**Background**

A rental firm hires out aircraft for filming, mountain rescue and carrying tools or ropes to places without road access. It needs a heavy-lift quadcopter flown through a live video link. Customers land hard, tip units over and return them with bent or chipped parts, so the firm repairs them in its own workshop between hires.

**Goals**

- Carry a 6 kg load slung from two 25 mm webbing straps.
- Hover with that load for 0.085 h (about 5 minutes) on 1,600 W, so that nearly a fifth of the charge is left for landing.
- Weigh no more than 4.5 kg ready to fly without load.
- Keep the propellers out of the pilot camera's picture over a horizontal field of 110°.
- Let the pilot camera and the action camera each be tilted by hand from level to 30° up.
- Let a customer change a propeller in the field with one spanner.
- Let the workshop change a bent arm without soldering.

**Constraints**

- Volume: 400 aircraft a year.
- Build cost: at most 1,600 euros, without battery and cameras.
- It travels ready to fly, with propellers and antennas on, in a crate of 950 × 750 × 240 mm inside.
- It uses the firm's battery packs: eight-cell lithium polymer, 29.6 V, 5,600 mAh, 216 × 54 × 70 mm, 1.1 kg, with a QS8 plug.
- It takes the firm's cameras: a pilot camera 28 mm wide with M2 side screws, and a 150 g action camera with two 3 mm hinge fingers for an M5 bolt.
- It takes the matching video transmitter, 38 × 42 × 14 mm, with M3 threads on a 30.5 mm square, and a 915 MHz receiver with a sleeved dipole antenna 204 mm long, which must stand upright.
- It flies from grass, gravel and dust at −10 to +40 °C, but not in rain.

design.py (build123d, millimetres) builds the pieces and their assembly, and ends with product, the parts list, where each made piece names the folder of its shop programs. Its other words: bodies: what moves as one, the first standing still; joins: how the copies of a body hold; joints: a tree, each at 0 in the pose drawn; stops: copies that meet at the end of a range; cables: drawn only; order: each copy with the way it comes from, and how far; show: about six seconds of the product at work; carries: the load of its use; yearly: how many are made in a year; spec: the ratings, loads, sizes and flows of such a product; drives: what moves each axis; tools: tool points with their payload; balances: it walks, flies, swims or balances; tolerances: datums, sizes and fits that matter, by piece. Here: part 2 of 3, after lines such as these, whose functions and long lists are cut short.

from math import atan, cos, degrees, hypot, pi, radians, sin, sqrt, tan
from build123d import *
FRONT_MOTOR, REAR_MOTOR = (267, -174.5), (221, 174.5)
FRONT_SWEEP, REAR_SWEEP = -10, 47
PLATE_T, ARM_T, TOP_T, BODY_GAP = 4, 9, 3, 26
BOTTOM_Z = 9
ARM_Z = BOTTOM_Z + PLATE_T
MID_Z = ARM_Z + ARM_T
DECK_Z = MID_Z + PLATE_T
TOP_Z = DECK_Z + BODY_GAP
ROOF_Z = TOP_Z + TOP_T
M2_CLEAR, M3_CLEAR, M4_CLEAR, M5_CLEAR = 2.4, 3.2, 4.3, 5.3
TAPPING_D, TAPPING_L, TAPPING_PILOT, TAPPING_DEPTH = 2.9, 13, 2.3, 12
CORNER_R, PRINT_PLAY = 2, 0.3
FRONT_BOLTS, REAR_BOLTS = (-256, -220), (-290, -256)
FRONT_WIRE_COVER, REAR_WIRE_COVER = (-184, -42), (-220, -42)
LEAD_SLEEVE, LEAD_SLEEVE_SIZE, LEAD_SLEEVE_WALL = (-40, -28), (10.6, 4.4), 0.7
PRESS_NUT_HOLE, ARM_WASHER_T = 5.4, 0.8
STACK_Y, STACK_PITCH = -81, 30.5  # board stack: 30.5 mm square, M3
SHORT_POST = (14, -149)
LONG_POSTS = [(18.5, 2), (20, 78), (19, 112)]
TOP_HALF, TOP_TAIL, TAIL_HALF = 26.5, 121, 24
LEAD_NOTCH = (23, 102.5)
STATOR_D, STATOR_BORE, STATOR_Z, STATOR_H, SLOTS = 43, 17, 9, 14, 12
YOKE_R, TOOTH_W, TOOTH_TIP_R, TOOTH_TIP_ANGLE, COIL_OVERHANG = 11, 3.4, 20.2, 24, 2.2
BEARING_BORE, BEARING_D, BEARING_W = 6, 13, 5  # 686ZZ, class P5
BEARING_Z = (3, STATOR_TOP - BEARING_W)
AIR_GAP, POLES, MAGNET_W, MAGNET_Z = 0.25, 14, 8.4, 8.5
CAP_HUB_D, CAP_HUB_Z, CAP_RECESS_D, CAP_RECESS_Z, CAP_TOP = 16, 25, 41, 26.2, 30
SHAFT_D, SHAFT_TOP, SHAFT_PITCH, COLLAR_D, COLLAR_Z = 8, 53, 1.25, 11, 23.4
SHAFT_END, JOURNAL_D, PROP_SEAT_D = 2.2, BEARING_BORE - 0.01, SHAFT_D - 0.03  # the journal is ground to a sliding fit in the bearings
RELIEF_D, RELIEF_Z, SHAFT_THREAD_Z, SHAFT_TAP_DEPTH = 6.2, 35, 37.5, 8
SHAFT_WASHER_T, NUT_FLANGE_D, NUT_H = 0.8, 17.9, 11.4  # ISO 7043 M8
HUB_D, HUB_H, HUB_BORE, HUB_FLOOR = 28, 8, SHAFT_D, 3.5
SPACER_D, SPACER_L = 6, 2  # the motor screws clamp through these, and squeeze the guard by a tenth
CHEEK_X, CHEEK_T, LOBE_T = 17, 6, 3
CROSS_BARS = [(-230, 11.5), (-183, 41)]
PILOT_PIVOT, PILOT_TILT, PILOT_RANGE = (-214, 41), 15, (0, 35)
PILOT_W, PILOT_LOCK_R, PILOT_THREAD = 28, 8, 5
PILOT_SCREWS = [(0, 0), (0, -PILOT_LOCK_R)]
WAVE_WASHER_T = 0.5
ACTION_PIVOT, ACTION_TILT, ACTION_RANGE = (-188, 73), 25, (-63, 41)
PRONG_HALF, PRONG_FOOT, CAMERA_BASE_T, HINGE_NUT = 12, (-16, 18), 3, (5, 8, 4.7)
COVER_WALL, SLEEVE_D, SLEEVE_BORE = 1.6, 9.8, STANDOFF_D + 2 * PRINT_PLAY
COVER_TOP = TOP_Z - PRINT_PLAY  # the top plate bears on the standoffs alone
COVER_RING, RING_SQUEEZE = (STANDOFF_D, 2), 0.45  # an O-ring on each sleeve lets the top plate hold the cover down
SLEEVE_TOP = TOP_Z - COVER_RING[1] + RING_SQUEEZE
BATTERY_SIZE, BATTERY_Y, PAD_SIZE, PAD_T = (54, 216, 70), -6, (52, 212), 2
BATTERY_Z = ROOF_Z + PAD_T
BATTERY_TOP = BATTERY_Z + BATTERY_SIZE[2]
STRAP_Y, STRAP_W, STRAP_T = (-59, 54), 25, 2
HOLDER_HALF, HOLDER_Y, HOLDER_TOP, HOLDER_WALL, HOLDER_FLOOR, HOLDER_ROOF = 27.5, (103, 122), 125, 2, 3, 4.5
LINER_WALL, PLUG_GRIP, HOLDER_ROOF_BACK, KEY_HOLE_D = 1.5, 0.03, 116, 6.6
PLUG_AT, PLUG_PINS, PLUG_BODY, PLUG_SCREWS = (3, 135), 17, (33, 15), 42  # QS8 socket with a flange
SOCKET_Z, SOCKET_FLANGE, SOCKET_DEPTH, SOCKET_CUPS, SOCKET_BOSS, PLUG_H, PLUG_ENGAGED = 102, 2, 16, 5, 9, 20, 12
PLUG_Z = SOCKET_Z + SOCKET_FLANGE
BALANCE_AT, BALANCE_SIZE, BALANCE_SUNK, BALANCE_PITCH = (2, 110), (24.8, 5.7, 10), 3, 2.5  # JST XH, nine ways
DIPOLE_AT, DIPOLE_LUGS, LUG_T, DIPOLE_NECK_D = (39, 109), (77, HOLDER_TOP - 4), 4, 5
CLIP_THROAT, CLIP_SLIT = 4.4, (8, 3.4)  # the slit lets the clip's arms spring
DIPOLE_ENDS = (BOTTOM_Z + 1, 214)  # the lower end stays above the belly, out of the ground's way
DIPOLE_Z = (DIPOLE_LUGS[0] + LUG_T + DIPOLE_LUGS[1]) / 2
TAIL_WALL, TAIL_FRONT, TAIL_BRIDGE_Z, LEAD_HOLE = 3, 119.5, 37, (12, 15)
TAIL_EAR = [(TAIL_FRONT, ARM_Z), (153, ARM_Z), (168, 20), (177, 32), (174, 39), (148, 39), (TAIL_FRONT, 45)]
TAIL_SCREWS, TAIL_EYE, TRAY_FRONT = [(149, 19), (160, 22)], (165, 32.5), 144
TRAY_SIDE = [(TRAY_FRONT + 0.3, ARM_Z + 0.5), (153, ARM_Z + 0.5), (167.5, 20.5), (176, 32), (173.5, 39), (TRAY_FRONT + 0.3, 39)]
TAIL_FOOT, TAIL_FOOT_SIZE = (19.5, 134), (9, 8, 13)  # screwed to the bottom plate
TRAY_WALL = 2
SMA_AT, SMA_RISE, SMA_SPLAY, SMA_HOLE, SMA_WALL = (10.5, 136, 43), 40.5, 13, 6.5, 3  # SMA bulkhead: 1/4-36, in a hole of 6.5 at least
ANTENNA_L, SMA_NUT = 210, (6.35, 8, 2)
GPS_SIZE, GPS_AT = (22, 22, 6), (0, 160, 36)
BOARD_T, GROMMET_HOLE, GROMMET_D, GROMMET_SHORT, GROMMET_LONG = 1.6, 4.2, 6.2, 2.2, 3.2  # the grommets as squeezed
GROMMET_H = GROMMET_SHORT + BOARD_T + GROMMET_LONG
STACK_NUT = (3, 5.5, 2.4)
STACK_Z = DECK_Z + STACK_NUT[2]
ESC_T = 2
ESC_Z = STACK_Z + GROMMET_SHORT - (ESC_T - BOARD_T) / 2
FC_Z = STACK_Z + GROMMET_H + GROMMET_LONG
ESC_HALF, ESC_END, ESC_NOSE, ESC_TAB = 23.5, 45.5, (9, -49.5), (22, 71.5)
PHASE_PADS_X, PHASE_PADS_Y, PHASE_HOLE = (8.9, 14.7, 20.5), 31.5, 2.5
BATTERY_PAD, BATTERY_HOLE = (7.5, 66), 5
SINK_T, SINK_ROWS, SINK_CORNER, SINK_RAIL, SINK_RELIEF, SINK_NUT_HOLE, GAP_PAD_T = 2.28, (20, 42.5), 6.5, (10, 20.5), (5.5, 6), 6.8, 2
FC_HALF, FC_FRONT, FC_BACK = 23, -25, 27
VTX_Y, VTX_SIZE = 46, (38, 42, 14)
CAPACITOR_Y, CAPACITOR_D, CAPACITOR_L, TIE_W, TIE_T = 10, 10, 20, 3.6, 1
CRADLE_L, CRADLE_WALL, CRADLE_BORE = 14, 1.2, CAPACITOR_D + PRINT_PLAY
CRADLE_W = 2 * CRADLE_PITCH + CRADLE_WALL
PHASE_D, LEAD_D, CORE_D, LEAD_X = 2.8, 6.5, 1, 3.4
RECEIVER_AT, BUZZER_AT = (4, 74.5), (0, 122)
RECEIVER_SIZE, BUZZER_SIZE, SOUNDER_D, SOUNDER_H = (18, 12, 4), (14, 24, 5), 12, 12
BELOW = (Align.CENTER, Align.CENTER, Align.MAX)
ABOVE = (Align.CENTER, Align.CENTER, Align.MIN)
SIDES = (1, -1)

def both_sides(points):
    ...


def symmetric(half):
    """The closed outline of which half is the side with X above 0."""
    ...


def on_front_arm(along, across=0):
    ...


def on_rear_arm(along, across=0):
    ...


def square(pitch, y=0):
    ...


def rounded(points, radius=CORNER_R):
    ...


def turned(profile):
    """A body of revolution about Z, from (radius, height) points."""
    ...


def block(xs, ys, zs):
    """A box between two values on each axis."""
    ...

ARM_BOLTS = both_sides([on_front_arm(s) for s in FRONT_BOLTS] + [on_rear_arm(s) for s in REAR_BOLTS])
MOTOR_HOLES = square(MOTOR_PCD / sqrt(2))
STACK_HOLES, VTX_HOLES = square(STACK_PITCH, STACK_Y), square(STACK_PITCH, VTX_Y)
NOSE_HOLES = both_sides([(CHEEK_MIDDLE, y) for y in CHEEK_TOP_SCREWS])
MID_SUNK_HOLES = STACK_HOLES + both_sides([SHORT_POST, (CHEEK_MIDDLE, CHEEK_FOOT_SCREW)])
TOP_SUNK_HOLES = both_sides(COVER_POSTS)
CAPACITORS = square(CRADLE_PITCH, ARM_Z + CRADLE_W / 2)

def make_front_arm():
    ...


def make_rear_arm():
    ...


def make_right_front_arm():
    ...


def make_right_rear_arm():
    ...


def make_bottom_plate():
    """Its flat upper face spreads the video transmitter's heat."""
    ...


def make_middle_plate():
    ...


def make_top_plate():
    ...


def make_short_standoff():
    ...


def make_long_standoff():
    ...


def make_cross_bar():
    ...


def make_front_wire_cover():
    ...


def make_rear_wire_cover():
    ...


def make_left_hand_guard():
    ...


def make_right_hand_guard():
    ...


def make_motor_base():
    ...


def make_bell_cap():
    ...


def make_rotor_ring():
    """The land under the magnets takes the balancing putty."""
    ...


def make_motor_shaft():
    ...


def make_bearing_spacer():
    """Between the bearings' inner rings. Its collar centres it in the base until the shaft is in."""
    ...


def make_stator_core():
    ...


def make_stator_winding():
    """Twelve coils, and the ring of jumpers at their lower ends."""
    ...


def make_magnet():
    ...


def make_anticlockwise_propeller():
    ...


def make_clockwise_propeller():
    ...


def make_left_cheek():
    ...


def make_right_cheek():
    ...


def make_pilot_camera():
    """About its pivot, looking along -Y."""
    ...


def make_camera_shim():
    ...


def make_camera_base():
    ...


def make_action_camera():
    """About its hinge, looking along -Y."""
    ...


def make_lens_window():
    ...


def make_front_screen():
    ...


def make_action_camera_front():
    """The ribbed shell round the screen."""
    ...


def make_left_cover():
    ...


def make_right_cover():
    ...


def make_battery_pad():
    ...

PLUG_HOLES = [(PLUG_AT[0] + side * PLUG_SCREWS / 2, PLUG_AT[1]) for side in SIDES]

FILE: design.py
def make_plug_holder():
    """A tower that is open behind, so that the socket goes in with its leads on. It also parks the balance plug, and holds the receiver's dipole in two clips."""
    (front, back), (x, y), inside = HOLDER_Y, DIPOLE_AT, HOLDER_HALF - HOLDER_WALL
    boss, low = (PLUG_AT[1] - SOCKET_BOSS / 2, PLUG_AT[1] + SOCKET_BOSS / 2), SOCKET_Z - TAPPING_DEPTH
    with BuildPart() as part:
        with BuildSketch(Plane.YZ):  # cut back above the socket, for the fingers that pull the plug
            Polygon((front, ROOF_Z), (back, ROOF_Z), (back, DIPOLE_LUGS[0]), (boss[1], low), (boss[1], SOCKET_Z), (HOLDER_ROOF_BACK, SOCKET_Z),
                    (HOLDER_ROOF_BACK, HOLDER_TOP), (front, HOLDER_TOP), align=None)
        extrude(amount=HOLDER_HALF, both=True)
        fillet(part.edges().filter_by(Axis.Z).group_by(Axis.Y)[0], CORNER_R)
        add(block((-inside, inside), (front + HOLDER_WALL, boss[1]), (ROOF_Z + HOLDER_FLOOR, HOLDER_TOP - HOLDER_ROOF)), mode=Mode.SUBTRACT)
        for side in SIDES:
            add(block((PLUG_AT[0] + side * (PLUG_BODY[0] / 2 + PRINT_PLAY), side * inside), boss, (low, SOCKET_Z)))
        with Locations(*[(a, b, SOCKET_Z) for a, b in PLUG_HOLES]):
            Hole(TAPPING_PILOT / 2, depth=TAPPING_DEPTH)
        liner = LEAD_NOTCH[0] / 2 - PRINT_PLAY
        with BuildSketch(Plane.XY.offset(ROOF_Z)), Locations((0, (front + TOP_TAIL) / 2)):  # keeps the leads off the plate's edges
            RectangleRounded(2 * liner, TOP_TAIL - front, 3)
        extrude(amount=-TOP_T)
        add(block((LINER_WALL - liner, liner - LINER_WALL), (front + HOLDER_WALL, back), (TOP_Z, ROOF_Z + HOLDER_FLOOR)), mode=Mode.SUBTRACT)
        throat = CLIP_THROAT / 2
        for z in DIPOLE_LUGS:
            with BuildSketch(Plane.XY.offset(z)):
                with Locations((x - 2.5, y)):
                    RectangleRounded(21, 10, 3)
                with Locations((x, y)):
                    Circle(DIPOLE_NECK_D / 2 + 0.1, mode=Mode.SUBTRACT)
                    Polygon((0, -throat), (2, -throat), (9, -3), (9, 3), (2, throat), (0, throat), align=None, mode=Mode.SUBTRACT)
                    SlotOverall(*CLIP_SLIT, align=(Align.MAX, Align.CENTER), mode=Mode.SUBTRACT)
            extrude(amount=LUG_T)
        with Locations((*BALANCE_AT, HOLDER_TOP)):
            Box(BALANCE_SIZE[0] + PRINT_PLAY, BALANCE_SIZE[1] + PRINT_PLAY, BALANCE_SUNK, align=BELOW, mode=Mode.SUBTRACT)
        for a, b in both_sides(LONG_POSTS[2:]):
            with Locations((a, b, ROOF_Z + HOLDER_FLOOR)):
                Hole((M3_CLEAR + PRINT_PLAY) / 2, depth=HOLDER_FLOOR)
            with Locations((a, b, HOLDER_TOP)):
                Hole(KEY_HOLE_D / 2, depth=HOLDER_ROOF)  # lets the key reach the screw below
        with Locations(Location((HOLDER_HALF, y, DIPOLE_Z), (0, 90, 0))):
            Hole(2.5, depth=HOLDER_WALL + 1)  # for the coaxial lead
    return part.part


def make_capacitor_cradle():
    """Four bores for the capacitors, and a trough in which the cable tie clamps the main leads."""
    top, trough = ARM_Z + CRADLE_W, LEAD_X + LEAD_D / 2
    with BuildPart() as part:
        with BuildSketch(Plane.XZ.offset(-CAPACITOR_Y)):
            half = CRADLE_W / 2
            Polygon(*symmetric([(half, ARM_Z), (half, top), (trough + CRADLE_WALL, top + LEAD_D), (trough, top + LEAD_D), (trough, top)]), align=None)
            with Locations(*CAPACITORS):
                Circle(CRADLE_BORE / 2, mode=Mode.SUBTRACT)
        extrude(amount=CRADLE_L / 2, both=True)
    return part.part


def sma_plane(side):
    """On the outer face of an antenna socket's wall, with Z along the antenna."""
    rise, splay = radians(SMA_RISE), radians(SMA_SPLAY)
    return Plane((side * SMA_AT[0], *SMA_AT[1:]), x_dir=(0, sin(rise), -cos(rise)),
                 z_dir=(side * sin(splay), cos(splay) * cos(rise), cos(splay) * sin(rise)))


def make_tail_mount():
    inner = TAIL_HALF - TAIL_WALL
    with BuildPart() as part:
        with BuildSketch(Plane.YZ):
            Polygon(*TAIL_EAR, align=None)
            fillet(vertices().filter_by(lambda v: v.X > TRAY_FRONT), 3)
        extrude(amount=TAIL_HALF, both=True)
        add(block((-inner, inner), (TRAY_FRONT, 200), (0, 60)), mode=Mode.SUBTRACT)
        add(block((-inner, inner), (TAIL_FRONT, TRAY_FRONT - 2), (ARM_Z, TAIL_BRIDGE_Z)), mode=Mode.SUBTRACT)
        add(block((-LEAD_HOLE[0] / 2, LEAD_HOLE[0] / 2), (TRAY_FRONT - 3, TRAY_FRONT), (ARM_Z, ARM_Z + LEAD_HOLE[1])), mode=Mode.SUBTRACT)  # for the satellite module's lead
        with Locations(*[sma_plane(side) for side in SIDES]):
            Cylinder(7.5, 12, align=BELOW)
            Cylinder(6.5, 30, align=ABOVE, mode=Mode.SUBTRACT)
            Hole((SMA_HOLE + PRINT_PLAY) / 2, depth=SMA_WALL)
            with Locations((0, 0, -SMA_WALL - SMA_NUT[2])):
                Cylinder(5.2, 20, align=BELOW, mode=Mode.SUBTRACT)
        for side in SIDES:  # holds the socket's hexagon while nut and antenna are turned
            with BuildSketch(sma_plane(side).offset(-SMA_WALL)):
                RegularPolygon((SMA_NUT[1] + PRINT_PLAY) / 2, 6, major_radius=False)
            extrude(amount=-SMA_NUT[2], mode=Mode.SUBTRACT)
        with BuildSketch(Plane.XY.offset(ARM_Z)), Locations(*both_sides(LONG_POSTS[2:])):
            Circle(SLEEVE_D / 2)
        extrude(amount=COVER_TOP - ARM_Z)
        for x, y in both_sides(LONG_POSTS[2:]):
            add(block((x * 0.95, x * 1.2), (y, TAIL_FRONT + 2), (ARM_Z, 43)))
            with Locations((x, y, TOP_Z)):
                Hole(SLEEVE_BORE / 2, depth=TOP_Z)
        with Locations(*[(x, y, ARM_Z) for x, y in both_sides([TAIL_FOOT])]):
            Box(*TAIL_FOOT_SIZE, align=ABOVE)
            Cylinder(TAPPING_PILOT / 2, TAIL_FOOT_SIZE[2], align=ABOVE, mode=Mode.SUBTRACT)
        with BuildSketch(Plane.YZ):
            with Locations(*TAIL_SCREWS):
                Circle((M3_CLEAR + PRINT_PLAY) / 2)
            with Locations(TAIL_EYE):
                SlotOverall(10, 6.5)
        extrude(amount=TAIL_HALF, both=True, mode=Mode.SUBTRACT)
    return part.part


def make_satellite_tray():
    half, (x, y, z) = TAIL_HALF - TAIL_WALL - PRINT_PLAY / 2, GPS_AT
    with BuildPart() as part:
        with BuildSketch(Plane.YZ):
            Polygon(*TRAY_SIDE, align=None)
        extrude(amount=half, both=True)
        with Locations((x, y, z)):
            Box(GPS_SIZE[0] + 2 * PRINT_PLAY, GPS_SIZE[1] + 2 * PRINT_PLAY, GPS_SIZE[2], align=ABOVE, mode=Mode.SUBTRACT)
        add(block((TAPPING_DEPTH - half, half - TAPPING_DEPTH), (TRAY_FRONT, y), (ARM_Z, z - 2)), mode=Mode.SUBTRACT)
        add(block((TRAY_WALL - half, half - TRAY_WALL), (TRAY_FRONT, y + GPS_SIZE[1] / 2), (TAIL_SCREWS[1][1] + 4, z - TRAY_WALL)), mode=Mode.SUBTRACT)
        with Locations((x, y - 5, z)):
            Hole(4, depth=3)
        with BuildSketch(Plane.YZ), Locations(*TAIL_SCREWS):
            Circle(TAPPING_PILOT / 2)
        extrude(amount=half, both=True, mode=Mode.SUBTRACT)
    return part.part


# ================================================================ boards: about the stack's centre
ESC_OUTLINE = symmetric([ESC_NOSE, (ESC_NOSE[0] + 4, -ESC_END), (ESC_HALF, -ESC_END), (ESC_HALF, ESC_END), (ESC_TAB[0], ESC_END + 4), ESC_TAB])
FC_OUTLINE = symmetric([(FC_HALF, FC_FRONT), (FC_HALF, FC_BACK)])


def board(outline, thickness, wire_holes=()):
    with BuildPart() as part:
        with BuildSketch():
            add(rounded(outline))
        extrude(amount=thickness)
        with Locations(*square(STACK_PITCH)):
            Hole(GROMMET_HOLE / 2)
        for size, points in wire_holes:
            with Locations(*both_sides(points)):
                Hole(size / 2)
    return part.part


def make_speed_controller():
    return board(ESC_OUTLINE, ESC_T, [(BATTERY_HOLE, [BATTERY_PAD]), (PHASE_HOLE, [(x, end * PHASE_PADS_Y) for x in PHASE_PADS_X for end in SIDES])])


def make_flight_controller():
    return board(FC_OUTLINE, BOARD_T)


def make_heat_sink():
    """The stack nuts locate it. Its reliefs lie under the motor wires' solder joints, and its corners clear the arms' nuts."""
    near, far = SINK_ROWS
    half = [(SINK_RAIL[1], near - 3), (ESC_HALF, near), (ESC_HALF, far - SINK_CORNER), (ESC_HALF - SINK_CORNER, far)]
    with BuildPart() as part:
        with BuildSketch():
            add(rounded(symmetric([(x, -y) for x, y in reversed(half)] + half), 1))
            RectangleRounded(2 * SINK_RAIL[0], 2 * SINK_ROWS[0], CORNER_R, mode=Mode.SUBTRACT)
            with Locations(*square(STACK_PITCH)):
                Circle(SINK_NUT_HOLE / 2, mode=Mode.SUBTRACT)
            with Locations(*both_sides([(ESC_HALF, end * PHASE_PADS_Y) for end in SIDES])):
                SlotOverall(2 * (ESC_HALF - SINK_RELIEF[0]), SINK_RELIEF[1], mode=Mode.SUBTRACT)
        extrude(amount=SINK_T)
    return part.part


def make_gap_pad():
    """The lower transistors sink into it. It also insulates the solder joints from the sink and from the arms' nuts."""
    with BuildPart() as part:
        with BuildSketch():
            add(rounded(symmetric([(ESC_HALF, SINK_ROWS[0]), (ESC_HALF, ESC_END)])))
        extrude(amount=GAP_PAD_T)
    return part.part


# ================================================================ bought units
def make_battery():
    with BuildPart() as part:
        Box(*BATTERY_SIZE, align=ABOVE)
        fillet(part.edges(), 2)
    return part.part


def make_strap():
    """Round the battery and the top plate. Its end is turned back through the buckle and lies double."""
    half, low, high = BATTERY_SIZE[0] / 2, TOP_Z, BATTERY_TOP
    with BuildPart() as part:
        with BuildSketch(Plane.XZ):
            with Locations((0, (low + high) / 2)):
                RectangleRounded(2 * (half + STRAP_T), high - low + 2 * STRAP_T, STRAP_T + 0.5)
            with Locations((0.75, high - 15.5)):
                RectangleRounded(2 * (half + STRAP_T) + 1.5, 38, 4)
            with Locations((0, (low + high) / 2)):
                RectangleRounded(2 * half, high - low, 0.5, mode=Mode.SUBTRACT)
        extrude(amount=STRAP_W / 2, both=True)
        with BuildSketch(Plane.YZ.offset(-half - STRAP_T + 0.5)), Locations((0, high - 14)):  # buckle
            RectangleRounded(STRAP_W + 5, 11, 3)
            RectangleRounded(STRAP_W - 1, 5, 1, mode=Mode.SUBTRACT)
        extrude(amount=-2.5)
    return part.part


def make_battery_socket():
    """From the underside of its flange."""
    with BuildPart() as part:
        with BuildSketch():
            RectangleRounded(PLUG_SCREWS + 7, PLUG_BODY[1], 3)
            with GridLocations(PLUG_SCREWS, 0, 2, 1):
                Circle(M3_CLEAR / 2, mode=Mode.SUBTRACT)
        extrude(amount=SOCKET_FLANGE)
        with BuildSketch():
            RectangleRounded(*PLUG_BODY, 1)
        extrude(amount=-SOCKET_DEPTH)
        extrude(plug_nose(SOCKET_FLANGE, 0), amount=PLUG_ENGAGED + 1, dir=(0, 0, -1), mode=Mode.SUBTRACT)
        with Locations((0, 0, -SOCKET_DEPTH)), GridLocations(PLUG_PINS, 0, 2, 1):
            Cylinder(4.5, SOCKET_CUPS, align=BELOW)  # solder cups, in their sleeves
    return part.part


def plug_nose(z, grow):
    """One end is chamfered, so that it goes in one way round only."""
    with BuildSketch(Plane.XY.offset(z), mode=Mode.PRIVATE) as nose:
        Rectangle(PLUG_BODY[0] - 3 + grow, PLUG_BODY[1] - 3 + grow)
        chamfer(vertices().group_by(Axis.X)[0], 3)
    return nose.sketch


def make_battery_plug():
    with BuildPart() as part:
        Box(*PLUG_BODY, PLUG_H, align=ABOVE)
        chamfer(part.edges().filter_by(Axis.Z).group_by(Axis.X)[0], 3)
        with Locations(*[(side * PLUG_BODY[0] / 2, 0, z) for side in SIDES for z in range(4, PLUG_H, 4)]):
            Box(1.6, PLUG_BODY[1], 1.6, mode=Mode.SUBTRACT)  # grip
        extrude(plug_nose(0, PLUG_GRIP), amount=PLUG_ENGAGED, dir=(0, 0, -1))
    return part.part


def make_balance_plug():
    with BuildPart() as part:
        Box(*BALANCE_SIZE, align=ABOVE)
        chamfer(part.edges().group_by(Axis.Z)[0], 0.5)
    return part.part


def make_lead_sleeve():
    """Round a motor's three wires, where they leave the cover."""
    with BuildPart() as part:
        with BuildSketch(Plane.YZ.offset(LEAD_SLEEVE[0])), Locations((0, LEAD_SLEEVE_SIZE[1] / 2)):
            SlotOverall(*LEAD_SLEEVE_SIZE)
            SlotOverall(*(size - 2 * LEAD_SLEEVE_WALL for size in LEAD_SLEEVE_SIZE), mode=Mode.SUBTRACT)
        extrude(amount=LEAD_SLEEVE[1] - LEAD_SLEEVE[0])
    return part.part


def make_dipole():
    """The receiver's antenna, from the middle of its feed. Two elements of 78 mm lie inside its longer sleeves."""
    body, neck = (DIPOLE_LUGS[1] - DIPOLE_LUGS[0] - LUG_T - PRINT_PLAY) / 2, DIPOLE_NECK_D / 2
    leg = lambda end: [(4.5, body), (neck, body), (neck, body + 9), (1.2, body + 12), (1.2, end - 19), (2.6, end - 17), (2.6, end - 1), (1.6, end), (0, end)]
    with BuildPart() as part:
        add(turned([(r, -z) for r, z in reversed(leg(DIPOLE_Z - DIPOLE_ENDS[0]))] + leg(DIPOLE_ENDS[1] - DIPOLE_Z)))
    return part.part


def make_video_antenna():
    """From the socket's wall; its SMA nut first."""
    with BuildPart() as part:
        add(turned([(0, 9), (3.175, 9), (3.175, 3), (4, 3), (4, 12), (3.4, 13), (3, 36), (2.2, 38), (2.2, ANTENNA_L - 20), (8.5, ANTENNA_L - 20),
                    (9.3, ANTENNA_L - 19), (8.3, ANTENNA_L - 1), (7.3, ANTENNA_L), (0, ANTENNA_L)]))
        with BuildSketch(Plane.XY.offset(4)):
            RegularPolygon(4.05, 6, major_radius=False)
            Circle(3.5, mode=Mode.SUBTRACT)
        extrude(amount=6)
    return part.part


def make_antenna_socket():
    with BuildPart() as part:
        with BuildSketch(Plane.XY.offset(-SMA_WALL)):
            RegularPolygon(SMA_NUT[1] / 2, 6, major_radius=False)
        extrude(amount=-SMA_NUT[2])
        add(turned([(0, -11), (2, -11), (2, -4), (3.175, -4), (3.175, 8.5), (0, 8.5)]))
    return part.part


def make_video_transmitter():
    with BuildPart() as part:
        Box(*VTX_SIZE, align=ABOVE)
        fillet(part.edges().filter_by(Axis.Z), 3)
        with Locations((0, 0, VTX_SIZE[2])), GridLocations(4, 0, 7, 1):
            Box(2, VTX_SIZE[1], 3, align=BELOW, mode=Mode.SUBTRACT)
        with Locations(*square(STACK_PITCH)):
            Cylinder(1.5, 6, align=ABOVE, mode=Mode.SUBTRACT)
    return part.part


def make_capacitor():
    with BuildPart() as part:
        Cylinder(CAPACITOR_D / 2, CAPACITOR_L, rotation=(90, 0, 0))
        fillet(part.edges().filter_by(GeomType.CIRCLE), 1)
    return part.part


def make_cable_tie():
    """Over the main leads, round the cradle and through the bottom plate."""
    half, top = CRADLE_W / 2, ARM_Z + CRADLE_W
    with BuildPart() as part:
        with BuildSketch(Plane.XZ.offset(-CAPACITOR_Y)):
            loop = Polygon(*symmetric([(half, BOTTOM_Z), (half, top), (LEAD_X + LEAD_D / 2 + CRADLE_WALL, top + LEAD_D)]), align=None, mode=Mode.PRIVATE)
            offset(loop, amount=TIE_T)
            add(loop, mode=Mode.SUBTRACT)
        extrude(amount=TIE_W / 2, both=True)
        add(block((half, half + 4), (CAPACITOR_Y - 2.5, CAPACITOR_Y + 2.5), (ARM_Z + 4, ARM_Z + 8)))
    return part.part


def make_receiver():
    with BuildPart() as part:
        Box(*RECEIVER_SIZE, align=ABOVE)
        chamfer(part.edges().group_by(Axis.Z)[-1], 1)
    return part.part


def make_buzzer():
    with BuildPart() as part:
        Box(*BUZZER_SIZE, align=ABOVE)
        with Locations((0, (BUZZER_SIZE[1] - BUZZER_SIZE[0]) / 2, SOUNDER_H)):
            Cylinder(SOUNDER_D / 2, SOUNDER_H, align=BELOW)
            Hole(1, depth=2)
    return part.part


def make_satellite_module():
    with BuildPart() as part:
        Box(*GPS_SIZE[:2], 2.5, align=ABOVE)
        Box(18, 18, GPS_SIZE[2], align=ABOVE)
    return part.part


# ================================================================ standard parts
def socket_screw(head, d, length, key):
    """head: its outline from the shank outward and up. The shank points down from Z = 0."""
    top = head[-1][1]
    with BuildPart() as part:
        add(turned([(0, -length), (0.39 * d, -length), (d / 2, 0.11 * d - length)] + head + [(0, top)]))
        with BuildSketch(Plane.XY.offset(top)):
            RegularPolygon(key / 2, 6, major_radius=False)
        extrude(amount=-0.35 * d, mode=Mode.SUBTRACT)
    return part.part


def make_button_screw(d, length):
    r, h = 0.95 * d, 0.55 * d
    return socket_screw([(d / 2, 0), (r, 0), (r, 0.15 * h), (0.9 * r, 0.4 * h), (0.68 * r, 0.78 * h), (0.42 * r, h)], d, length, {3: 2, 4: 2.5, 5: 3}[d])


def make_cap_screw(d, length):
    r = {2: 1.9, 3: 2.75}[d]
    return socket_screw([(d / 2, 0), (r, 0), (r, 0.9 * d), (r - 0.08 * d, d)], d, length, {2: 1.5, 3: 2.5}[d])


def make_sunk_screw(length):
    return socket_screw([(1.5, -1.86), (3.36, 0)], 3, length, 2)


def make_tapping_screw():
    r = TAPPING_D / 2
    with BuildPart() as part:
        add(turned([(0, -TAPPING_L), (0.3, -TAPPING_L), (r, 2.3 - TAPPING_L), (r, 0), (2.75, 0), (2.75, 1.4), (1.8, 2.4), (0, 2.4)]))
        with Locations((0, 0, 2.4)), PolarLocations(0, 2, angular_range=180):
            Box(3, 0.7, 1.2, align=BELOW, mode=Mode.SUBTRACT)
    return part.part


def make_washer(bore, outside, thickness):
    return turned([(bore / 2, 0), (outside / 2, 0), (outside / 2, thickness), (bore / 2, thickness)])


def make_nut(d, flats, height):
    with BuildPart() as part:
        with BuildSketch():
            RegularPolygon(flats / 2, 6, major_radius=False)
            Circle(d / 2, mode=Mode.SUBTRACT)
        extrude(amount=height)
    return part.part


def make_lock_nut():
    with BuildPart() as part:
        add(make_nut(SHAFT_D, 13, 8))
        add(turned([(4, 0), (NUT_FLANGE_D / 2, 0), (NUT_FLANGE_D / 2, 1.2), (6.3, 2.4), (6.3, NUT_H - 1), (5.3, NUT_H), (4, NUT_H)]))
    return part.part


def make_stack_lock_nut():
    with BuildPart() as part:
        add(make_nut(*STACK_NUT))
        add(turned([(1.5, STACK_NUT[2]), (2.6, STACK_NUT[2]), (2.6, 3.6), (2.2, 4), (1.5, 4)]))
    return part.part


def make_press_nut():
    return turned([(2, -0.9), (PRESS_NUT_HOLE / 2, -0.9), (PRESS_NUT_HOLE / 2, 0), (3.95, 0), (3.95, 2), (2, 2)])


def make_grommet():
    r, neck, top = GROMMET_D / 2, GROMMET_HOLE / 2, GROMMET_SHORT + BOARD_T
    return turned([(1.5, 0), (r, 0), (r, GROMMET_SHORT), (neck, GROMMET_SHORT), (neck, top), (r, top), (r, GROMMET_H), (1.5, GROMMET_H)])


def make_o_ring(bore, cord):
    with BuildPart() as part:
        Torus((bore + cord) / 2, cord / 2)
    return part.part


# ================================================================ where things stand
OVER, TO_LEFT, TO_RIGHT = Rot(180, 0, 0), Rot(0, 90, 0), Rot(0, -90, 0)
OUTWARD = {1: TO_LEFT, -1: TO_RIGHT}
# name, side, motor, sweep, way of turning seen from above (1 is anticlockwise), angle of the first blade
ROTORS = [("front left", 1, FRONT_MOTOR, FRONT_SWEEP, -1, 10), ("front right", -1, FRONT_MOTOR, FRONT_SWEEP, 1, 25),
          ("rear left", 1, REAR_MOTOR, REAR_SWEEP, 1, 0), ("rear right", -1, REAR_MOTOR, REAR_SWEEP, -1, 15)]
SPINDLES = [Pos(side * x, y, MID_Z) for _, side, (x, y), _, _, _ in ROTORS]
MOTORS = [spindle * Rot(0, 0, sweep if side > 0 else 180 - sweep) for spindle, (_, side, _, sweep, _, _) in zip(SPINDLES, ROTORS)]
BELLS = [spindle * Rot(0, 0, blade) for spindle, (*_, blade) in zip(SPINDLES, ROTORS)]
PILOT = Pos(0, *PILOT_PIVOT) * Rot(-PILOT_TILT, 0, 0)
ACTION = Pos(0, *ACTION_PIVOT) * Rot(-ACTION_TILT, 0, 0)


def at(points, z, turn=Rot()):
    return [Pos(x, y, z) * turn for x, y in points]


def sideways(x, points):
    """On both sides of the aircraft, facing out; the points are (Y, Z)."""
    return [Pos(side * x, y, z) * OUTWARD[side] for y, z in points for side in SIDES]


if __name__ == "__main__":
    front_arm, rear_arm, left_guard, right_guard = make_front_arm(), make_rear_arm(), make_left_hand_guard(), make_right_hand_guard()
    front_wire_cover, rear_wire_cover = make_front_wire_cover(), make_rear_wire_cover()
    short_standoff, long_standoff, cross_bar, shim = make_short_standoff(), make_long_standoff(), make_cross_bar(), make_camera_shim()
    base, cap, ring, shaft = make_motor_base(), make_bell_cap(), make_rotor_ring(), make_motor_shaft()
    core, winding, magnet, o_ring = make_stator_core(), make_stator_winding(), make_magnet(), make_o_ring(BEARING_BORE, 1)
    inner_ring, outer_ring, bearing_spacer = make_washer(BEARING_BORE, 8.2, BEARING_W), make_washer(8.6, BEARING_D, BEARING_W), make_bearing_spacer()
    clockwise, anticlockwise, lock_nut = make_clockwise_propeller(), make_anticlockwise_propeller(), make_lock_nut()
    antenna, socket, socket_nut, strap = make_video_antenna(), make_antenna_socket(), make_nut(*SMA_NUT), make_strap()
    arm_bolt, motor_screw, shaft_screw = make_button_screw(4, 20), make_button_screw(4, 16), make_button_screw(3, 6)
    frame_screw, deck_screw, bar_screw, camera_screw = make_button_screw(3, 10), make_button_screw(3, 12), make_cap_screw(3, 12), make_cap_screw(2, 10)
    sunk_screw, stack_screw, tapping_screw, vtx_screw = make_sunk_screw(10), make_sunk_screw(25), make_tapping_screw(), make_button_screw(3, 8)
    arm_washer, shaft_washer, wave_washer = make_washer(4.3, 9, ARM_WASHER_T), make_washer(3.2, 9, SHAFT_WASHER_T), make_washer(2.2, 5, WAVE_WASHER_T)
    press_nut, stack_nut, grommet = make_press_nut(), make_nut(*STACK_NUT), make_grommet()
    stack_lock_nut, spacer = make_stack_lock_nut(), make_washer(M4_CLEAR, SPACER_D, SPACER_L)

    cover_ring, capacitor, gap_pad, lead_sleeve = make_o_ring(*COVER_RING), make_capacitor(), make_gap_pad(), make_lead_sleeve()
    assembly = Compound(children=[
        Pos(0, 0, BOTTOM_Z) * make_bottom_plate(),  # Bottom plate-1
        Pos(0, 0, MID_Z) * make_middle_plate(),  # Middle plate-1
        Pos(0, 0, TOP_Z) * make_top_plate(),  # Top plate-1
        MOTORS[0] * Pos(0, 0, -ARM_T) * front_arm,  # Front arm-1
        MOTORS[1] * Pos(0, 0, -ARM_T) * make_right_front_arm(),  # Right front arm-1
        MOTORS[2] * Pos(0, 0, -ARM_T) * rear_arm,  # Rear arm-1
        MOTORS[3] * Pos(0, 0, -ARM_T) * make_right_rear_arm(),  # Right rear arm-1
        *[place * press_nut for place in at(ARM_BOLTS, DECK_Z)],  # Press nut
        *[place * arm_washer for place in at(ARM_BOLTS, BOTTOM_Z, OVER)],  # Arm washer
        *[place * arm_bolt for place in at(ARM_BOLTS, BOTTOM_Z - ARM_WASHER_T, OVER)],  # Arm bolt
        *[place * short_standoff for place in at(both_sides([SHORT_POST]), DECK_Z)],  # Short standoff
        *[place * long_standoff for place in at(both_sides(LONG_POSTS), ARM_Z)],  # Long standoff
        *[place * frame_screw for place in at(both_sides(LONG_POSTS), BOTTOM_Z, OVER)],  # Frame screw
        *[place * sunk_screw for place in at(MID_SUNK_HOLES[4:], MID_Z, OVER) + at(TOP_SUNK_HOLES, ROOF_Z)],  # Sunk screw
        *[place * deck_screw for place in at(NOSE_HOLES + both_sides(LONG_POSTS[2:]), ROOF_Z + CAMERA_BASE_T)],  # Deck screw
        *[motor * front_wire_cover for motor in MOTORS[:2]],  # Front wire cover
        *[motor * rear_wire_cover for motor in MOTORS[2:]],  # Rear wire cover
        *[motor * lead_sleeve for motor in MOTORS],  # Lead sleeve
        *[motor * Pos(0, 0, -ARM_T) * left_guard for motor in (MOTORS[1], MOTORS[2])],  # Left-hand guard
        *[motor * Pos(0, 0, -ARM_T) * right_guard for motor in (MOTORS[0], MOTORS[3])],  # Right-hand guard
        *[motor * place * spacer for motor in MOTORS for place in at(MOTOR_HOLES, -ARM_T, OVER)],  # Spacer
        *[motor * place * motor_screw for motor in MOTORS for place in at(MOTOR_HOLES, -ARM_T - SPACER_L, OVER)],  # Motor screw
        *[motor * base for motor in MOTORS],  # Motor base
        *[motor * core for motor in MOTORS],  # Stator core
        *[motor * winding for motor in MOTORS],  # Stator winding
        *[motor * Pos(0, 0, z) * outer_ring for motor in MOTORS for z in BEARING_Z],  # Bearing outer ring
        *[bell * Pos(0, 0, z) * inner_ring for bell in BELLS for z in BEARING_Z],  # Bearing inner ring
        *[bell * Pos(0, 0, BEARING_Z[0] + BEARING_W) * bearing_spacer for bell in BELLS],  # Bearing spacer
        *[spindle * shaft for spindle in SPINDLES],  # Motor shaft
        *[bell * cap for bell in BELLS],  # Bell cap
        *[bell * ring for bell in BELLS],  # Rotor ring
        *[bell * Rot(0, 0, k * 360 / POLES) * magnet for bell in BELLS for k in range(POLES)],  # Magnet
        *[bell * Pos(0, 0, (SHAFT_END + BEARING_Z[0]) / 2) * o_ring for bell in BELLS],  # O-ring
        *[bell * Pos(0, 0, SHAFT_END) * OVER * shaft_washer for bell in BELLS],  # Shaft washer
        *[bell * Pos(0, 0, SHAFT_END - SHAFT_WASHER_T) * OVER * shaft_screw for bell in BELLS],  # Shaft screw
        *[bell * Pos(0, 0, CAP_TOP) * clockwise for bell in (BELLS[0], BELLS[3])],  # Clockwise propeller
        *[bell * Pos(0, 0, CAP_TOP) * anticlockwise for bell in (BELLS[1], BELLS[2])],  # Anticlockwise propeller
        *[spindle * Pos(0, 0, CAP_TOP + HUB_H) * lock_nut for spindle in SPINDLES],  # Propeller nut
        Pos() * make_left_cheek(),  # Left cheek-1
        Pos() * make_right_cheek(),  # Right cheek-1
        *[Pos(-CHEEK_X, y, z) * TO_LEFT * cross_bar for y, z in CROSS_BARS],  # Cross bar
        *[place * bar_screw for place in sideways(CHEEK_X + CHEEK_T, CROSS_BARS)],  # Bar screw
        PILOT * make_pilot_camera(),  # Pilot camera-1
        *[PILOT * place * shim for place in sideways(PILOT_W / 2, [(0, -PILOT_LOCK_R / 2)])],  # Camera shim
        *[PILOT * place * wave_washer for place in sideways(CHEEK_X + LOBE_T, PILOT_SCREWS)],  # Wave washer
        *[PILOT * place * camera_screw for place in sideways(CHEEK_X + LOBE_T + WAVE_WASHER_T, PILOT_SCREWS)],  # Camera screw
        Pos() * make_camera_base(),  # Camera base-1
        ACTION * make_action_camera(),  # Action camera-1
        ACTION * make_action_camera_front(),  # Action camera front-1
        ACTION * make_lens_window(),  # Lens window-1
        ACTION * make_front_screen(),  # Front screen-1
        Pos(PRONG_HALF, *ACTION_PIVOT) * TO_LEFT * make_washer(5.3, 10, 1),  # Hinge washer-1
        Pos(PRONG_HALF + 1, *ACTION_PIVOT) * TO_LEFT * make_button_screw(5, 25),  # Hinge bolt-1
        Pos(-PRONG_HALF, *ACTION_PIVOT) * TO_LEFT * make_nut(*HINGE_NUT),  # Hinge nut-1
        Pos() * make_left_cover(),  # Left cover-1
        Pos() * make_right_cover(),  # Right cover-1
        *[place * cover_ring for place in at(TOP_SUNK_HOLES, (SLEEVE_TOP + TOP_Z) / 2)],  # Cover ring
        *[place * stack_screw for place in at(STACK_HOLES, MID_Z, OVER)],  # Stack screw
        *[place * stack_nut for place in at(STACK_HOLES, DECK_Z)],  # Stack nut
        *[place * stack_lock_nut for place in at(STACK_HOLES, STACK_Z + 2 * GROMMET_H)],  # Stack lock nut
        *[place * grommet for place in at(STACK_HOLES, STACK_Z) + at(STACK_HOLES, STACK_Z + 2 * GROMMET_H, OVER)],  # Grommet
        Pos(0, STACK_Y, DECK_Z) * make_heat_sink(),  # Heat sink-1
        *[Pos(0, STACK_Y, DECK_Z + SINK_T) * Rot(0, 0, turn) * gap_pad for turn in (0, 180)],  # Gap pad
        Pos(0, STACK_Y, ESC_Z) * make_speed_controller(),  # Speed controller-1
        Pos(0, STACK_Y, FC_Z) * make_flight_controller(),  # Flight controller-1
        Pos(0, VTX_Y, ARM_Z) * make_video_transmitter(),  # Video transmitter-1
        *[place * vtx_screw for place in at(VTX_HOLES, BOTTOM_Z, OVER)],  # Transmitter screw
        Pos() * make_capacitor_cradle(),  # Capacitor cradle-1
        *[Pos(x, CAPACITOR_Y - (CAPACITOR_L - CRADLE_L) / 2, z) * capacitor for x, z in CAPACITORS],  # Capacitor
        Pos() * make_cable_tie(),  # Cable tie-1
        Pos(*RECEIVER_AT, ARM_Z) * make_receiver(),  # Receiver-1
        Pos(*BUZZER_AT, ARM_Z) * make_buzzer(),  # Buzzer-1
        Pos() * make_tail_mount(),  # Tail mount-1
        Pos() * make_satellite_tray(),  # Satellite tray-1
        Pos(GPS_AT) * make_satellite_module(),  # Satellite module-1
        *[sma_plane(side).location * socket for side in SIDES],  # Antenna socket
        *[sma_plane(side).location * socket_nut for side in SIDES],  # Socket nut
        *[sma_plane(side).location * antenna for side in SIDES],  # Video antenna
        Pos() * make_plug_holder(),  # Plug holder-1
        Pos(*PLUG_AT, SOCKET_Z) * make_battery_socket(),  # Battery socket-1
        Pos(*PLUG_AT, PLUG_Z) * make_battery_plug(),  # Battery plug-1
        Pos(*BALANCE_AT, HOLDER_TOP - BALANCE_SUNK) * make_balance_plug(),  # Balance plug-1
        *[place * tapping_screw for place in sideways(TAIL_HALF, TAIL_SCREWS) + at(PLUG_HOLES, PLUG_Z) + at(both_sides([TAIL_FOOT]), BOTTOM_Z, OVER)],  # Tapping screw
        Pos(*DIPOLE_AT, DIPOLE_Z) * make_dipole(),  # Receiver antenna-1
        Pos(0, BATTERY_Y, ROOF_Z) * make_battery_pad(),  # Battery pad-1
        Pos(0, BATTERY_Y, BATTERY_Z) * make_battery(),  # Battery-1
        *[Pos(0, y, 0) * strap for y in STRAP_Y],  # Strap
    ])


# ================================================================ the product
def made(folder, material, finish, **more):
    return {"folder": folder, "material": material, "finish": finish, **more}


def bought(name, finish=None, grams=None, **more):
    return {"bought": name, **{k: v for k, v in (("finish", finish), ("grams", grams)) if v}, **more}


def thread(male, d, pitch, start, end):
    return {"male": male, "d": d, "pitch": pitch, "from": list(start), "to": list(end)}


PLATE, ARM = "#2b2d32 anodised aluminium", "#35373d anodised aluminium"
BLACK, RED, GUNMETAL, SCREW = "#35373d plastic", "#c4284c plastic", "#565b63 paint", "blackened steel"
STATOR = "wound stator 4314, 12 slots, 400 rpm/V, 8S, 50 A peak"
ACTION_CAMERA = "action camera with its own cell, finger hinge"
PIECES = {
    "Bottom plate": made("bottom_plate", "aluminium 6061-T6", PLATE),
    "Middle plate": made("middle_plate", "aluminium 6061-T6", PLATE),
    "Top plate": made("top_plate", "aluminium 6061-T6", PLATE),
    "Front arm": made("front_arm", "aluminium 7075-T6", ARM),
    "Rear arm": made("rear_arm", "aluminium 7075-T6", ARM),
    "Right front arm": made("right_front_arm", "aluminium 7075-T6", ARM),
    "Right rear arm": made("right_rear_arm", "aluminium 7075-T6", ARM),
    "Short standoff": made("short_standoff", "aluminium 6061-T6", "#202124 anodised aluminium"),
    "Long standoff": made("long_standoff", "aluminium 6061-T6", "#202124 anodised aluminium"),
    "Cross bar": made("cross_bar", "aluminium 6061-T6", "#62666f anodised aluminium"),
    "Left cheek": made("left_cheek", "aluminium 6061-T6", "#62666f anodised aluminium"),
    "Right cheek": made("right_cheek", "aluminium 6061-T6", "#62666f anodised aluminium"),
    "Front wire cover": made("front_wire_cover", "ABS", "#484b52 plastic"),
    "Rear wire cover": made("rear_wire_cover", "ABS", "#484b52 plastic"),
    "Left-hand guard": made("left_hand_guard", "TPU", RED),
    "Right-hand guard": made("right_hand_guard", "TPU", RED),
    "Motor base": made("motor_base", "aluminium 6061-T6", "#202124 anodised aluminium"),
    "Bell cap": made("bell_cap", "aluminium 6061-T6", "#565b63 anodised aluminium"),
    "Rotor ring": made("rotor_ring", "structural steel S355", GUNMETAL),
    "Motor shaft": made("motor_shaft", "stainless steel 303", "blackened steel",
                        threads=[thread(True, SHAFT_D, SHAFT_PITCH, (0, 0, SHAFT_THREAD_Z), (0, 0, SHAFT_TOP))]),
    "Bearing spacer": made("bearing_spacer", "aluminium 6061-T6", "aluminium"),
    "Clockwise propeller": made("clockwise_propeller", "PA6-GF30", "#6c6f7c plastic"),
    "Anticlockwise propeller": made("anticlockwise_propeller", "PA6-GF30", "#6c6f7c plastic"),
    "Camera shim": made("camera_shim", "foam", "black rubber"),
    "Battery pad": made("battery_pad", "rubber EPDM", "black rubber"),
    "Camera base": made("camera_base", "PA12", BLACK),
    "Left cover": made("left_cover", "PA12", "#484b52 plastic"),
    "Right cover": made("right_cover", "PA12", "#484b52 plastic"),
    "Plug holder": made("plug_holder", "PA12", RED),
    "Tail mount": made("tail_mount", "PA12", "#484b52 plastic"),
    "Satellite tray": made("satellite_tray", "PA12", "#484b52 plastic"),
    "Capacitor cradle": made("capacitor_cradle", "PA12", BLACK),
    "Heat sink": made("heat_sink", "aluminium 6061-T6", "#202124 anodised aluminium"),
    "Gap pad": made("gap_pad", "silicone", "#8d97a8 rubber"),  # an insulating gap filler of 3 W/mK
    "Speed controller": made("speed_controller", "FR4", "black plastic"),
    "Flight controller": made("flight_controller", "FR4", "black plastic"),
    "Stator core": bought(STATOR, "#3d5a4a paint", 78, material="electrical steel M270-35A"),
    "Stator winding": bought(STATOR, "copper", 48, material="copper"),
    "Magnet": bought("neodymium arc magnet N48SH 14.5 x 8.4 x 2", "nickel", 1.85),
    "Bearing inner ring": bought("BEARING 686"),
    "Bearing outer ring": bought("BEARING 686"),
    "O-ring": bought("ORING 6x1"),
    "Cover ring": bought("ORING 6x2"),
    "Lead sleeve": bought("heat-shrink sleeve 8 x 12", "black rubber", 0.3, material="PVC"),
    "Shaft washer": bought("DIN 9021 M3 washer, brass", "brass", material="brass C260"),
    "Shaft screw": bought("ISO7380 M3x6"),
    "Propeller nut": bought("ISO 7043 M8 flanged lock nut with nylon insert", SCREW, 8, material="steel C45", threads=[thread(False, SHAFT_D, SHAFT_PITCH, (0, 0, 0), (0, 0, NUT_H))]),
    "Spacer": bought("spacer sleeve 4.3 x 6 x 2", "aluminium", material="aluminium 6061-T6"),
    "Motor screw": bought("ISO7380 M4x16", SCREW),
    "Arm bolt": bought("ISO7380 M4x20", SCREW),
    "Arm washer": bought("ISO7089 M4"),
    "Press nut": bought("CLINCH M4"),
    "Frame screw": bought("ISO7380 M3x10", SCREW),
    "Deck screw": bought("ISO7380 M3x12", SCREW),
    "Sunk screw": bought("ISO10642 M3x10", SCREW),
    "Bar screw": bought("ISO4762 M3x12"),
    "Wave washer": bought("DIN137 M2", SCREW),
    "Camera screw": bought("ISO4762 M2x10", SCREW),
    "Stack screw": bought("ISO10642 M3x25", SCREW),
    "Stack nut": bought("ISO4032 M3"),
    "Stack lock nut": bought("ISO10511 M3"),
    "Transmitter screw": bought("ISO7380 M3x8", SCREW),
    "Tapping screw": bought("TAPPING 2.9x13", SCREW),
    "Hinge bolt": bought("ISO7380 M5x25", "stainless steel"),
    "Hinge washer": bought("ISO7089 M5", "stainless steel"),
    "Hinge nut": bought("ISO4032 M5"),
    "Grommet": bought("M3 anti-vibration grommet", "black rubber", 0.2, material="silicone"),
    "Pilot camera": bought("digital FPV camera, 28 mm, 3.3 V 0.7 W", "#303236 plastic", 16,
                           threads=[thread(False, 2, 0.4, (side * PILOT_W / 2, 0, z), (side * (PILOT_W / 2 - PILOT_THREAD), 0, z)) for _, z in PILOT_SCREWS for side in SIDES]),
    "Action camera": bought(ACTION_CAMERA, "#45484e plastic", 132),
    "Lens window": bought(ACTION_CAMERA, "#26272c plastic", 3),
    "Front screen": bought(ACTION_CAMERA, "#26272c plastic", 3),
    "Action camera front": bought(ACTION_CAMERA, "#a83252 plastic", 12),
    "Video transmitter": bought("digital video transmitter 5.8 GHz with heat sink, 9 V 9 W", "#3a3c40 paint", 32,
                                threads=[thread(False, 3, 0.5, (x, y, 0), (x, y, 6)) for x, y in square(STACK_PITCH)]),
    "Video antenna": bought("5.8 GHz circular antenna, 210 mm, SMA plug", "#484b52 plastic", 13, threads=[thread(False, 6.35, 0.706, (0, 0, 3), (0, 0, 9))]),
    "Antenna socket": bought("SMA bulkhead socket with pigtail", "gold", 3, material="brass C360", threads=[thread(True, 6.35, 0.706, (0, 0, -SMA_WALL), (0, 0, 8.5))]),
    "Socket nut": bought("SMA nut 1/4-36", "gold", 0.4, material="brass C360", threads=[thread(False, 6.35, 0.706, (0, 0, 0), (0, 0, 2))]),
    "Receiver": bought("915 MHz control receiver, 5 V 0.5 W", "black plastic", 2),
    "Receiver antenna": bought("915 MHz sleeved dipole antenna", "#26282b plastic", 5),
    # No compass: the main leads would swamp it here. Heading comes from the satellite track and the gyroscope.
    "Satellite module": bought("satellite receiver, 5 V 0.3 W", "#b9bcc2 plastic", 8),
    "Buzzer": bought("finder buzzer with its own cell and protection, 5 V 0.5 W", "black plastic", 5),
    "Capacitor": bought("hybrid polymer capacitor 330 uF 50 V, 5 A ripple, 10 x 20", "#202838 plastic", 2.5),
    "Cable tie": bought("cable tie 3.6 x 150", "black plastic", 0.4, material="PA6", flexible=True),
    "Battery": bought("lithium polymer battery 8S 5600 mAh 29.6 V 95C", "#c6c7cc plastic", 1100),
    "Battery socket": bought("QS8 socket with flange, 110 A, 300 A peak", "#c9c4c8 plastic", 20),
    "Battery plug": bought("QS8-S anti-spark plug, 110 A, 300 A peak", "#c9c4c8 plastic", 20),
    "Balance plug": bought("JST XH housing, nine ways", "#d9d6da plastic", 1, material="PA6"),
    "Strap": bought("hook-and-loop battery strap 25 x 400 with buckle", "#3c3f46 fabric", 9, material="fabric", flexible=True),
}


def copies(piece, first, last=None):
    return [f"{piece}-{k}" for k in range(first, (last or first) + 1)]


def share(piece, each, n):
    """The copies of a piece that belong to the n-th motor."""
    return copies(piece, each * (n - 1) + 1, each * n)


def way(place, direction=(0, 0, 1)):
    """A direction of a placed piece, in the aircraft's axes."""
    return list(Vector(direction).transform(Plane(place).reverse_transform, is_direction=True))


UP, DOWN, LEFT, RIGHT, AFT, AHEAD = [0, 0, 1], [0, 0, -1], [1, 0, 0], [-1, 0, 0], [0, 1, 0], [0, -1, 0]
PROPELLERS = ["Clockwise propeller-1", "Anticlockwise propeller-1", "Anticlockwise propeller-2", "Clockwise propeller-2"]
GUARDS = ["Right-hand guard-1", "Left-hand guard-1", "Left-hand guard-2", "Right-hand guard-2"]
ARMS = ["Front arm-1", "Right front arm-1", "Rear arm-1", "Right rear arm-1"]
WIRE_COVERS = copies("Front wire cover", 1, 2) + copies("Rear wire cover", 1, 2)
NUMBERED = [(n, f"{rotor[0]} rotor") for n, rotor in enumerate(ROTORS, 1)]

BODIES = {
    "frame": [],
    **{name: [f"{piece}-{n}" for piece in ("Motor shaft", "Bearing spacer", "Bell cap", "Rotor ring", "O-ring", "Shaft washer", "Shaft screw", "Propeller nut")]
       + share("Magnet", POLES, n) + share("Bearing inner ring", 2, n) + [PROPELLERS[n - 1]] for n, name in NUMBERED},
    "pilot camera": ["Pilot camera-1"] + copies("Camera shim", 1, 2) + copies("Wave washer", 1, 4) + copies("Camera screw", 1, 4),
    "action camera": ["Action camera-1", "Action camera front-1", "Lens window-1", "Front screen-1"],
}

# Screws in tapped metal and plain nuts are set with thread locker, but for those that set the cameras' tilt
JOINS = [
    *[[nut, "Middle plate-1", "press"] for nut in copies("Press nut", 1, 8)],
    *[[cover, arm_copy, "glue"] for cover, arm_copy in zip(WIRE_COVERS, ARMS)],  # double-sided tape, which peels off for a motor change
    *[[f"Stator core-{n}", f"Motor base-{n}", "glue"] for n, _ in NUMBERED],
    *[[outer, f"Motor base-{n}", "press"] for n, _ in NUMBERED for outer in share("Bearing outer ring", 2, n)],
    *[[f"Motor shaft-{n}", f"Bell cap-{n}", "press"] for n, _ in NUMBERED],
    *[[f"Bell cap-{n}", f"Rotor ring-{n}", "press"] for n, _ in NUMBERED],
    *[[pole, f"Rotor ring-{n}", "glue"] for n, _ in NUMBERED for pole in share("Magnet", POLES, n)],
    ["Battery pad-1", "Top plate-1", "glue"],
    ["Receiver-1", "Bottom plate-1", "glue"],  # foam tape
    ["Buzzer-1", "Bottom plate-1", "glue"],  # foam tape
    ["Satellite module-1", "Satellite tray-1", "glue"],  # foam tape
    ["Heat sink-1", "Middle plate-1", "glue"],  # heat-conducting tape
    *[[pad, "Heat sink-1", "glue"] for pad in copies("Gap pad", 1, 2)],  # self-adhesive
    *[[can, "Capacitor cradle-1", "glue"] for can in copies("Capacitor", 1, 4)],
    ["Cable tie-1", "Capacitor cradle-1", "tie"],
    ["Hinge nut-1", "Camera base-1", "press"],
    ["Balance plug-1", "Plug holder-1", "rests"],
    ["Receiver antenna-1", "Plug holder-1", "snap"],
    ["Battery plug-1", "Battery socket-1", "press"],  # held by its sprung contacts, and pulled by hand
    # The straps are drawn tight through their buckles and closed by hook and loop
    *[[band, held, "tie"] for band in copies("Strap", 1, 2) for held in ("Battery-1", "Top plate-1")],
]

JOINTS = [
    *[{"name": name, "type": "hinge", "on": "frame", "moves": name, "at": list(motor.position), "axis": [0, 0, rotor[4]]}
      for (_, name), motor, rotor in zip(NUMBERED, MOTORS, ROTORS)],
    {"name": "pilot camera tilt", "type": "hinge", "on": "frame", "moves": "pilot camera", "at": [0, *PILOT_PIVOT], "axis": RIGHT,
     "range": [end - PILOT_TILT for end in PILOT_RANGE], "holds_by": ["Camera shim-1", "Left cheek-1"]},
    {"name": "action camera tilt", "type": "hinge", "on": "frame", "moves": "action camera", "at": [0, *ACTION_PIVOT], "axis": RIGHT,
     "range": [end - ACTION_TILT for end in ACTION_RANGE], "holds_by": ["Camera base-1", "Action camera-1"]},
]


def put(what, start=None, travel=30, **more):
    return {"put": what if isinstance(what, list) else [what], **({"from": start, "travel": travel} if start else {}), **more}


def motor_steps(n):
    """The bell slides into its bearings. The shaft screw then squeezes the O-ring, which presses inner rings and spacer against the shaft's shoulder.
    Each finished bell, and each propeller, is balanced to G6.3 with epoxy putty before it is fitted"""
    lower, upper = ([f"Bearing outer ring-{k}", f"Bearing inner ring-{k}"] for k in (2 * n - 1, 2 * n))
    bell_steps = [put(f"Bell cap-{n}"), put(f"Motor shaft-{n}", DOWN, 40), put(f"Rotor ring-{n}", DOWN, 10), put(share("Magnet", POLES, n), DOWN, 25)]
    return [{"group": f"bell {n}", "steps": bell_steps},
            {"group": f"motor {n}", "steps": [
                put(f"Motor base-{n}"), put(lower, DOWN, 15), put(f"Bearing spacer-{n}", UP, 20), put(upper, UP, 15),
                put([f"Stator core-{n}", f"Stator winding-{n}"], UP, 25),
                put(f"@bell {n}", UP, 35), put(f"O-ring-{n}", DOWN, 10), put(f"Shaft washer-{n}", DOWN, 10), put(f"Shaft screw-{n}", DOWN, 15)]}]


def both_ways(piece, last, travel=20):
    """Odd copies come from the left, even ones from the right."""
    return [put(copies(piece, 1, last)[k::2], start, travel) for k, start in enumerate((LEFT, RIGHT))]


ANTENNA_WAYS = [list(sma_plane(side).z_dir) for side in SIDES]
ORDER = [
    *[step for n, _ in NUMBERED for step in motor_steps(n)],
    {"group": "cage", "steps": [
        put("Right cheek-1"), put(copies("Cross bar", 1, 2), LEFT), put("Camera shim-2", LEFT), put("Pilot camera-1", LEFT, 45), put("Camera shim-1", LEFT),
        put("Left cheek-1", LEFT), *both_ways("Bar screw", 4), *both_ways("Wave washer", 4), *both_ways("Camera screw", 4)]},
    {"group": "deck", "steps": [
        put("Middle plate-1"), put(copies("Press nut", 1, 8), UP, 10), put(copies("Stack screw", 1, 4), DOWN), put(copies("Stack nut", 1, 4), UP),
        put("Heat sink-1", UP), put(copies("Gap pad", 1, 2), UP, 10),
        put(copies("Short standoff", 1, 2), UP), put(copies("Sunk screw", 1, 2), DOWN, 20)]},
    {"group": "capacitors", "steps": [put("Capacitor cradle-1"), put(copies("Capacitor", 1, 4), AHEAD)]},
    {"group": "speed controller", "steps": [put("Speed controller-1"), put(copies("Grommet", 1, 4), UP, 15)]},
    {"group": "flight controller", "steps": [put("Flight controller-1"), put(copies("Grommet", 5, 8), DOWN, 15)]},
    {"group": "tail", "steps": [
        put("Tail mount-1"),
        *[step for k, out in enumerate(ANTENNA_WAYS, 1) for step in (put(f"Antenna socket-{k}", [-v for v in out], 45), put(f"Socket nut-{k}", out, 20))],
        put("Satellite tray-1", AFT, 45), *both_ways("Tapping screw", 4), put("Satellite module-1", UP, 10)]},
    put("Bottom plate-1"), *[put(arm_copy, UP, 20) for arm_copy in ARMS], put("@deck", UP, 40),
    put(copies("Arm washer", 1, 8), DOWN, 10), put(copies("Arm bolt", 1, 8), DOWN),
    put(copies("Long standoff", 1, 6), UP), put(copies("Frame screw", 1, 6), DOWN, 20),
    *[step for n, _ in NUMBERED for step in (put(f"@motor {n}", UP), put(GUARDS[n - 1], DOWN, 20),
                                              put(share("Spacer", 4, n), DOWN, 20), put(share("Motor screw", 4, n), DOWN))],
    put("Video transmitter-1", UP, 45), put(copies("Transmitter screw", 1, 4), DOWN, 20),
    put("@capacitors", UP, 45), put(["Receiver-1", "Buzzer-1"], UP, 45), put(copies("Lead sleeve", 1, 4), UP, 10),
    put("@speed controller", UP), put("Cable tie-1", in_place="tied"),
    put("@flight controller", UP), put(copies("Stack lock nut", 1, 4), UP, 15), put(WIRE_COVERS, UP, 15),
    put("@tail", UP, 50), put(copies("Tapping screw", 7, 8), DOWN, 20), put("@cage", AHEAD, 60), put(copies("Sunk screw", 3, 4), DOWN),
    put(["Left cover-1", "Right cover-1"], UP, 50), put(copies("Cover ring", 1, 6), UP, 10),
    put("Top plate-1", UP, 20), put(copies("Sunk screw", 5, 10), UP, 20),
    put(["Camera base-1", "Plug holder-1"], UP, 20), put(copies("Deck screw", 1, 4), UP, 45), put(copies("Deck screw", 5, 6), path=[[0, 0, 14], [0, 40, 0]]),
    put("Battery socket-1", AFT), put(copies("Tapping screw", 5, 6), UP, 20), put("Receiver antenna-1", LEFT, 20),
    *[put(f"Video antenna-{k}", out, 20) for k, out in enumerate(ANTENNA_WAYS, 1)],
    put("Hinge nut-1", RIGHT, 15), put(BODIES["action camera"], way(ACTION), 30), put("Hinge washer-1", LEFT, 10), put("Hinge bolt-1", LEFT, 35),
    put(PROPELLERS, UP), put(copies("Propeller nut", 1, 4), UP, 25),
    put("Battery pad-1", UP, 10), put("Battery-1", UP, 90), put(copies("Strap", 1, 2), in_place="wound"),
    put("Battery plug-1", UP, PLUG_ENGAGED + 1), put("Balance plug-1", UP, 10),
]


# Rails
#   29.6 V (33.6 V full) from the battery through the QS8 plug and two 8 AWG leads to the speed controller:
#     The eight-pin lead takes 0.5 A on to the flight controller, behind a 1 A fuse.
#     The main leads have no fuse and the pack no protection board, for either would drop the aircraft when it opens.
#     The flight controller reads the shunts and the pack's voltage, and warns the pilot to land; at 240 A the gate drivers shut off by themselves.
#     The pack is charged off the aircraft, through its plug and its balance lead.
#   3.3 V, 0.1 A and 12 V for the gates: from the speed controller's own regulators.
#   9 V, 1 A from the flight controller: video transmitter, which feeds the pilot camera through the camera cable.
#   5 V, 0.5 A from the flight controller: receiver, satellite module, buzzer, and the 3.3 V of processor, gyroscope and barometer.
# The motors have no brake and no encoder. The radio's arming switch stops all four through the receiver; the battery plug isolates them.
# The action camera runs on its own cell.
def cable(d, finish, *points):
    """Each point is a place and a direction, on the frame unless a body's name stands first."""
    return {"d": d, "finish": finish, "through": [["frame", *map(list, p)] if len(p) == 2 else [p[0], *map(list, p[1:])] for p in points]}


ESC_TOP, FC_PLUGS, LOOM_Z = ESC_Z + ESC_T, FC_Z + BOARD_T + 1.5, TOP_Z - 4.5
LEAD_R, LEAD_Z, LINK_R = 3 * LEAD_D, ARM_Z + CRADLE_W + LEAD_D / 2, (FC_PLUGS - ESC_TOP - 1.5) / 2


def phase_wire(side, front, lane):
    """From its pad, over the plate's finger, along the arm and up into the winding."""
    on, sweep, end, cover, bolts = ((on_front_arm, FRONT_SWEEP, -1, FRONT_WIRE_COVER, FRONT_BOLTS) if front else
                                    (on_rear_arm, REAR_SWEEP, 1, REAR_WIRE_COVER, REAR_BOLTS))
    across, low = -end * lane * (PHASE_D + 0.2), MID_Z + PHASE_D / 2 + 0.1
    along = lambda s, z, climb=0: ((*on(s, across), z), (cos(radians(sweep)), sin(radians(sweep)), climb))
    x, y, over = PHASE_PADS_X[lane + 1], STACK_Y + end * PHASE_PADS_Y, ESC_TOP + PHASE_D / 2 + 1.5
    sleeved = MID_Z + LEAD_SLEEVE_SIZE[1] / 2
    points = [((x, y, ESC_TOP + PHASE_D / 2), (0.6, 0.8 * end, 0.4)), ((ESC_HALF + 1.5, y + end * (10.5 - 4 * lane), over), (0.75, 0.65 * end, 0.1 * lane)),
              along(bolts[1] - 4, DECK_Z + 4.5), along(bolts[1] + 9, DECK_Z + 3.4, -0.2), along(cover[0] - 1, low), along(cover[1] - 8, low),
              along(LEAD_SLEEVE[0], sleeved), along(LEAD_SLEEVE[1], sleeved), along(-17, MID_Z + STATOR_Z - COIL_OVERHANG - 1, 0.8)]
    return cable(PHASE_D, "black rubber", *[((side * x, y, z), (side * u, v, w)) for (x, y, z), (u, v, w) in points])


def pin_x(side):
    return PLUG_AT[0] + side * PLUG_PINS / 2
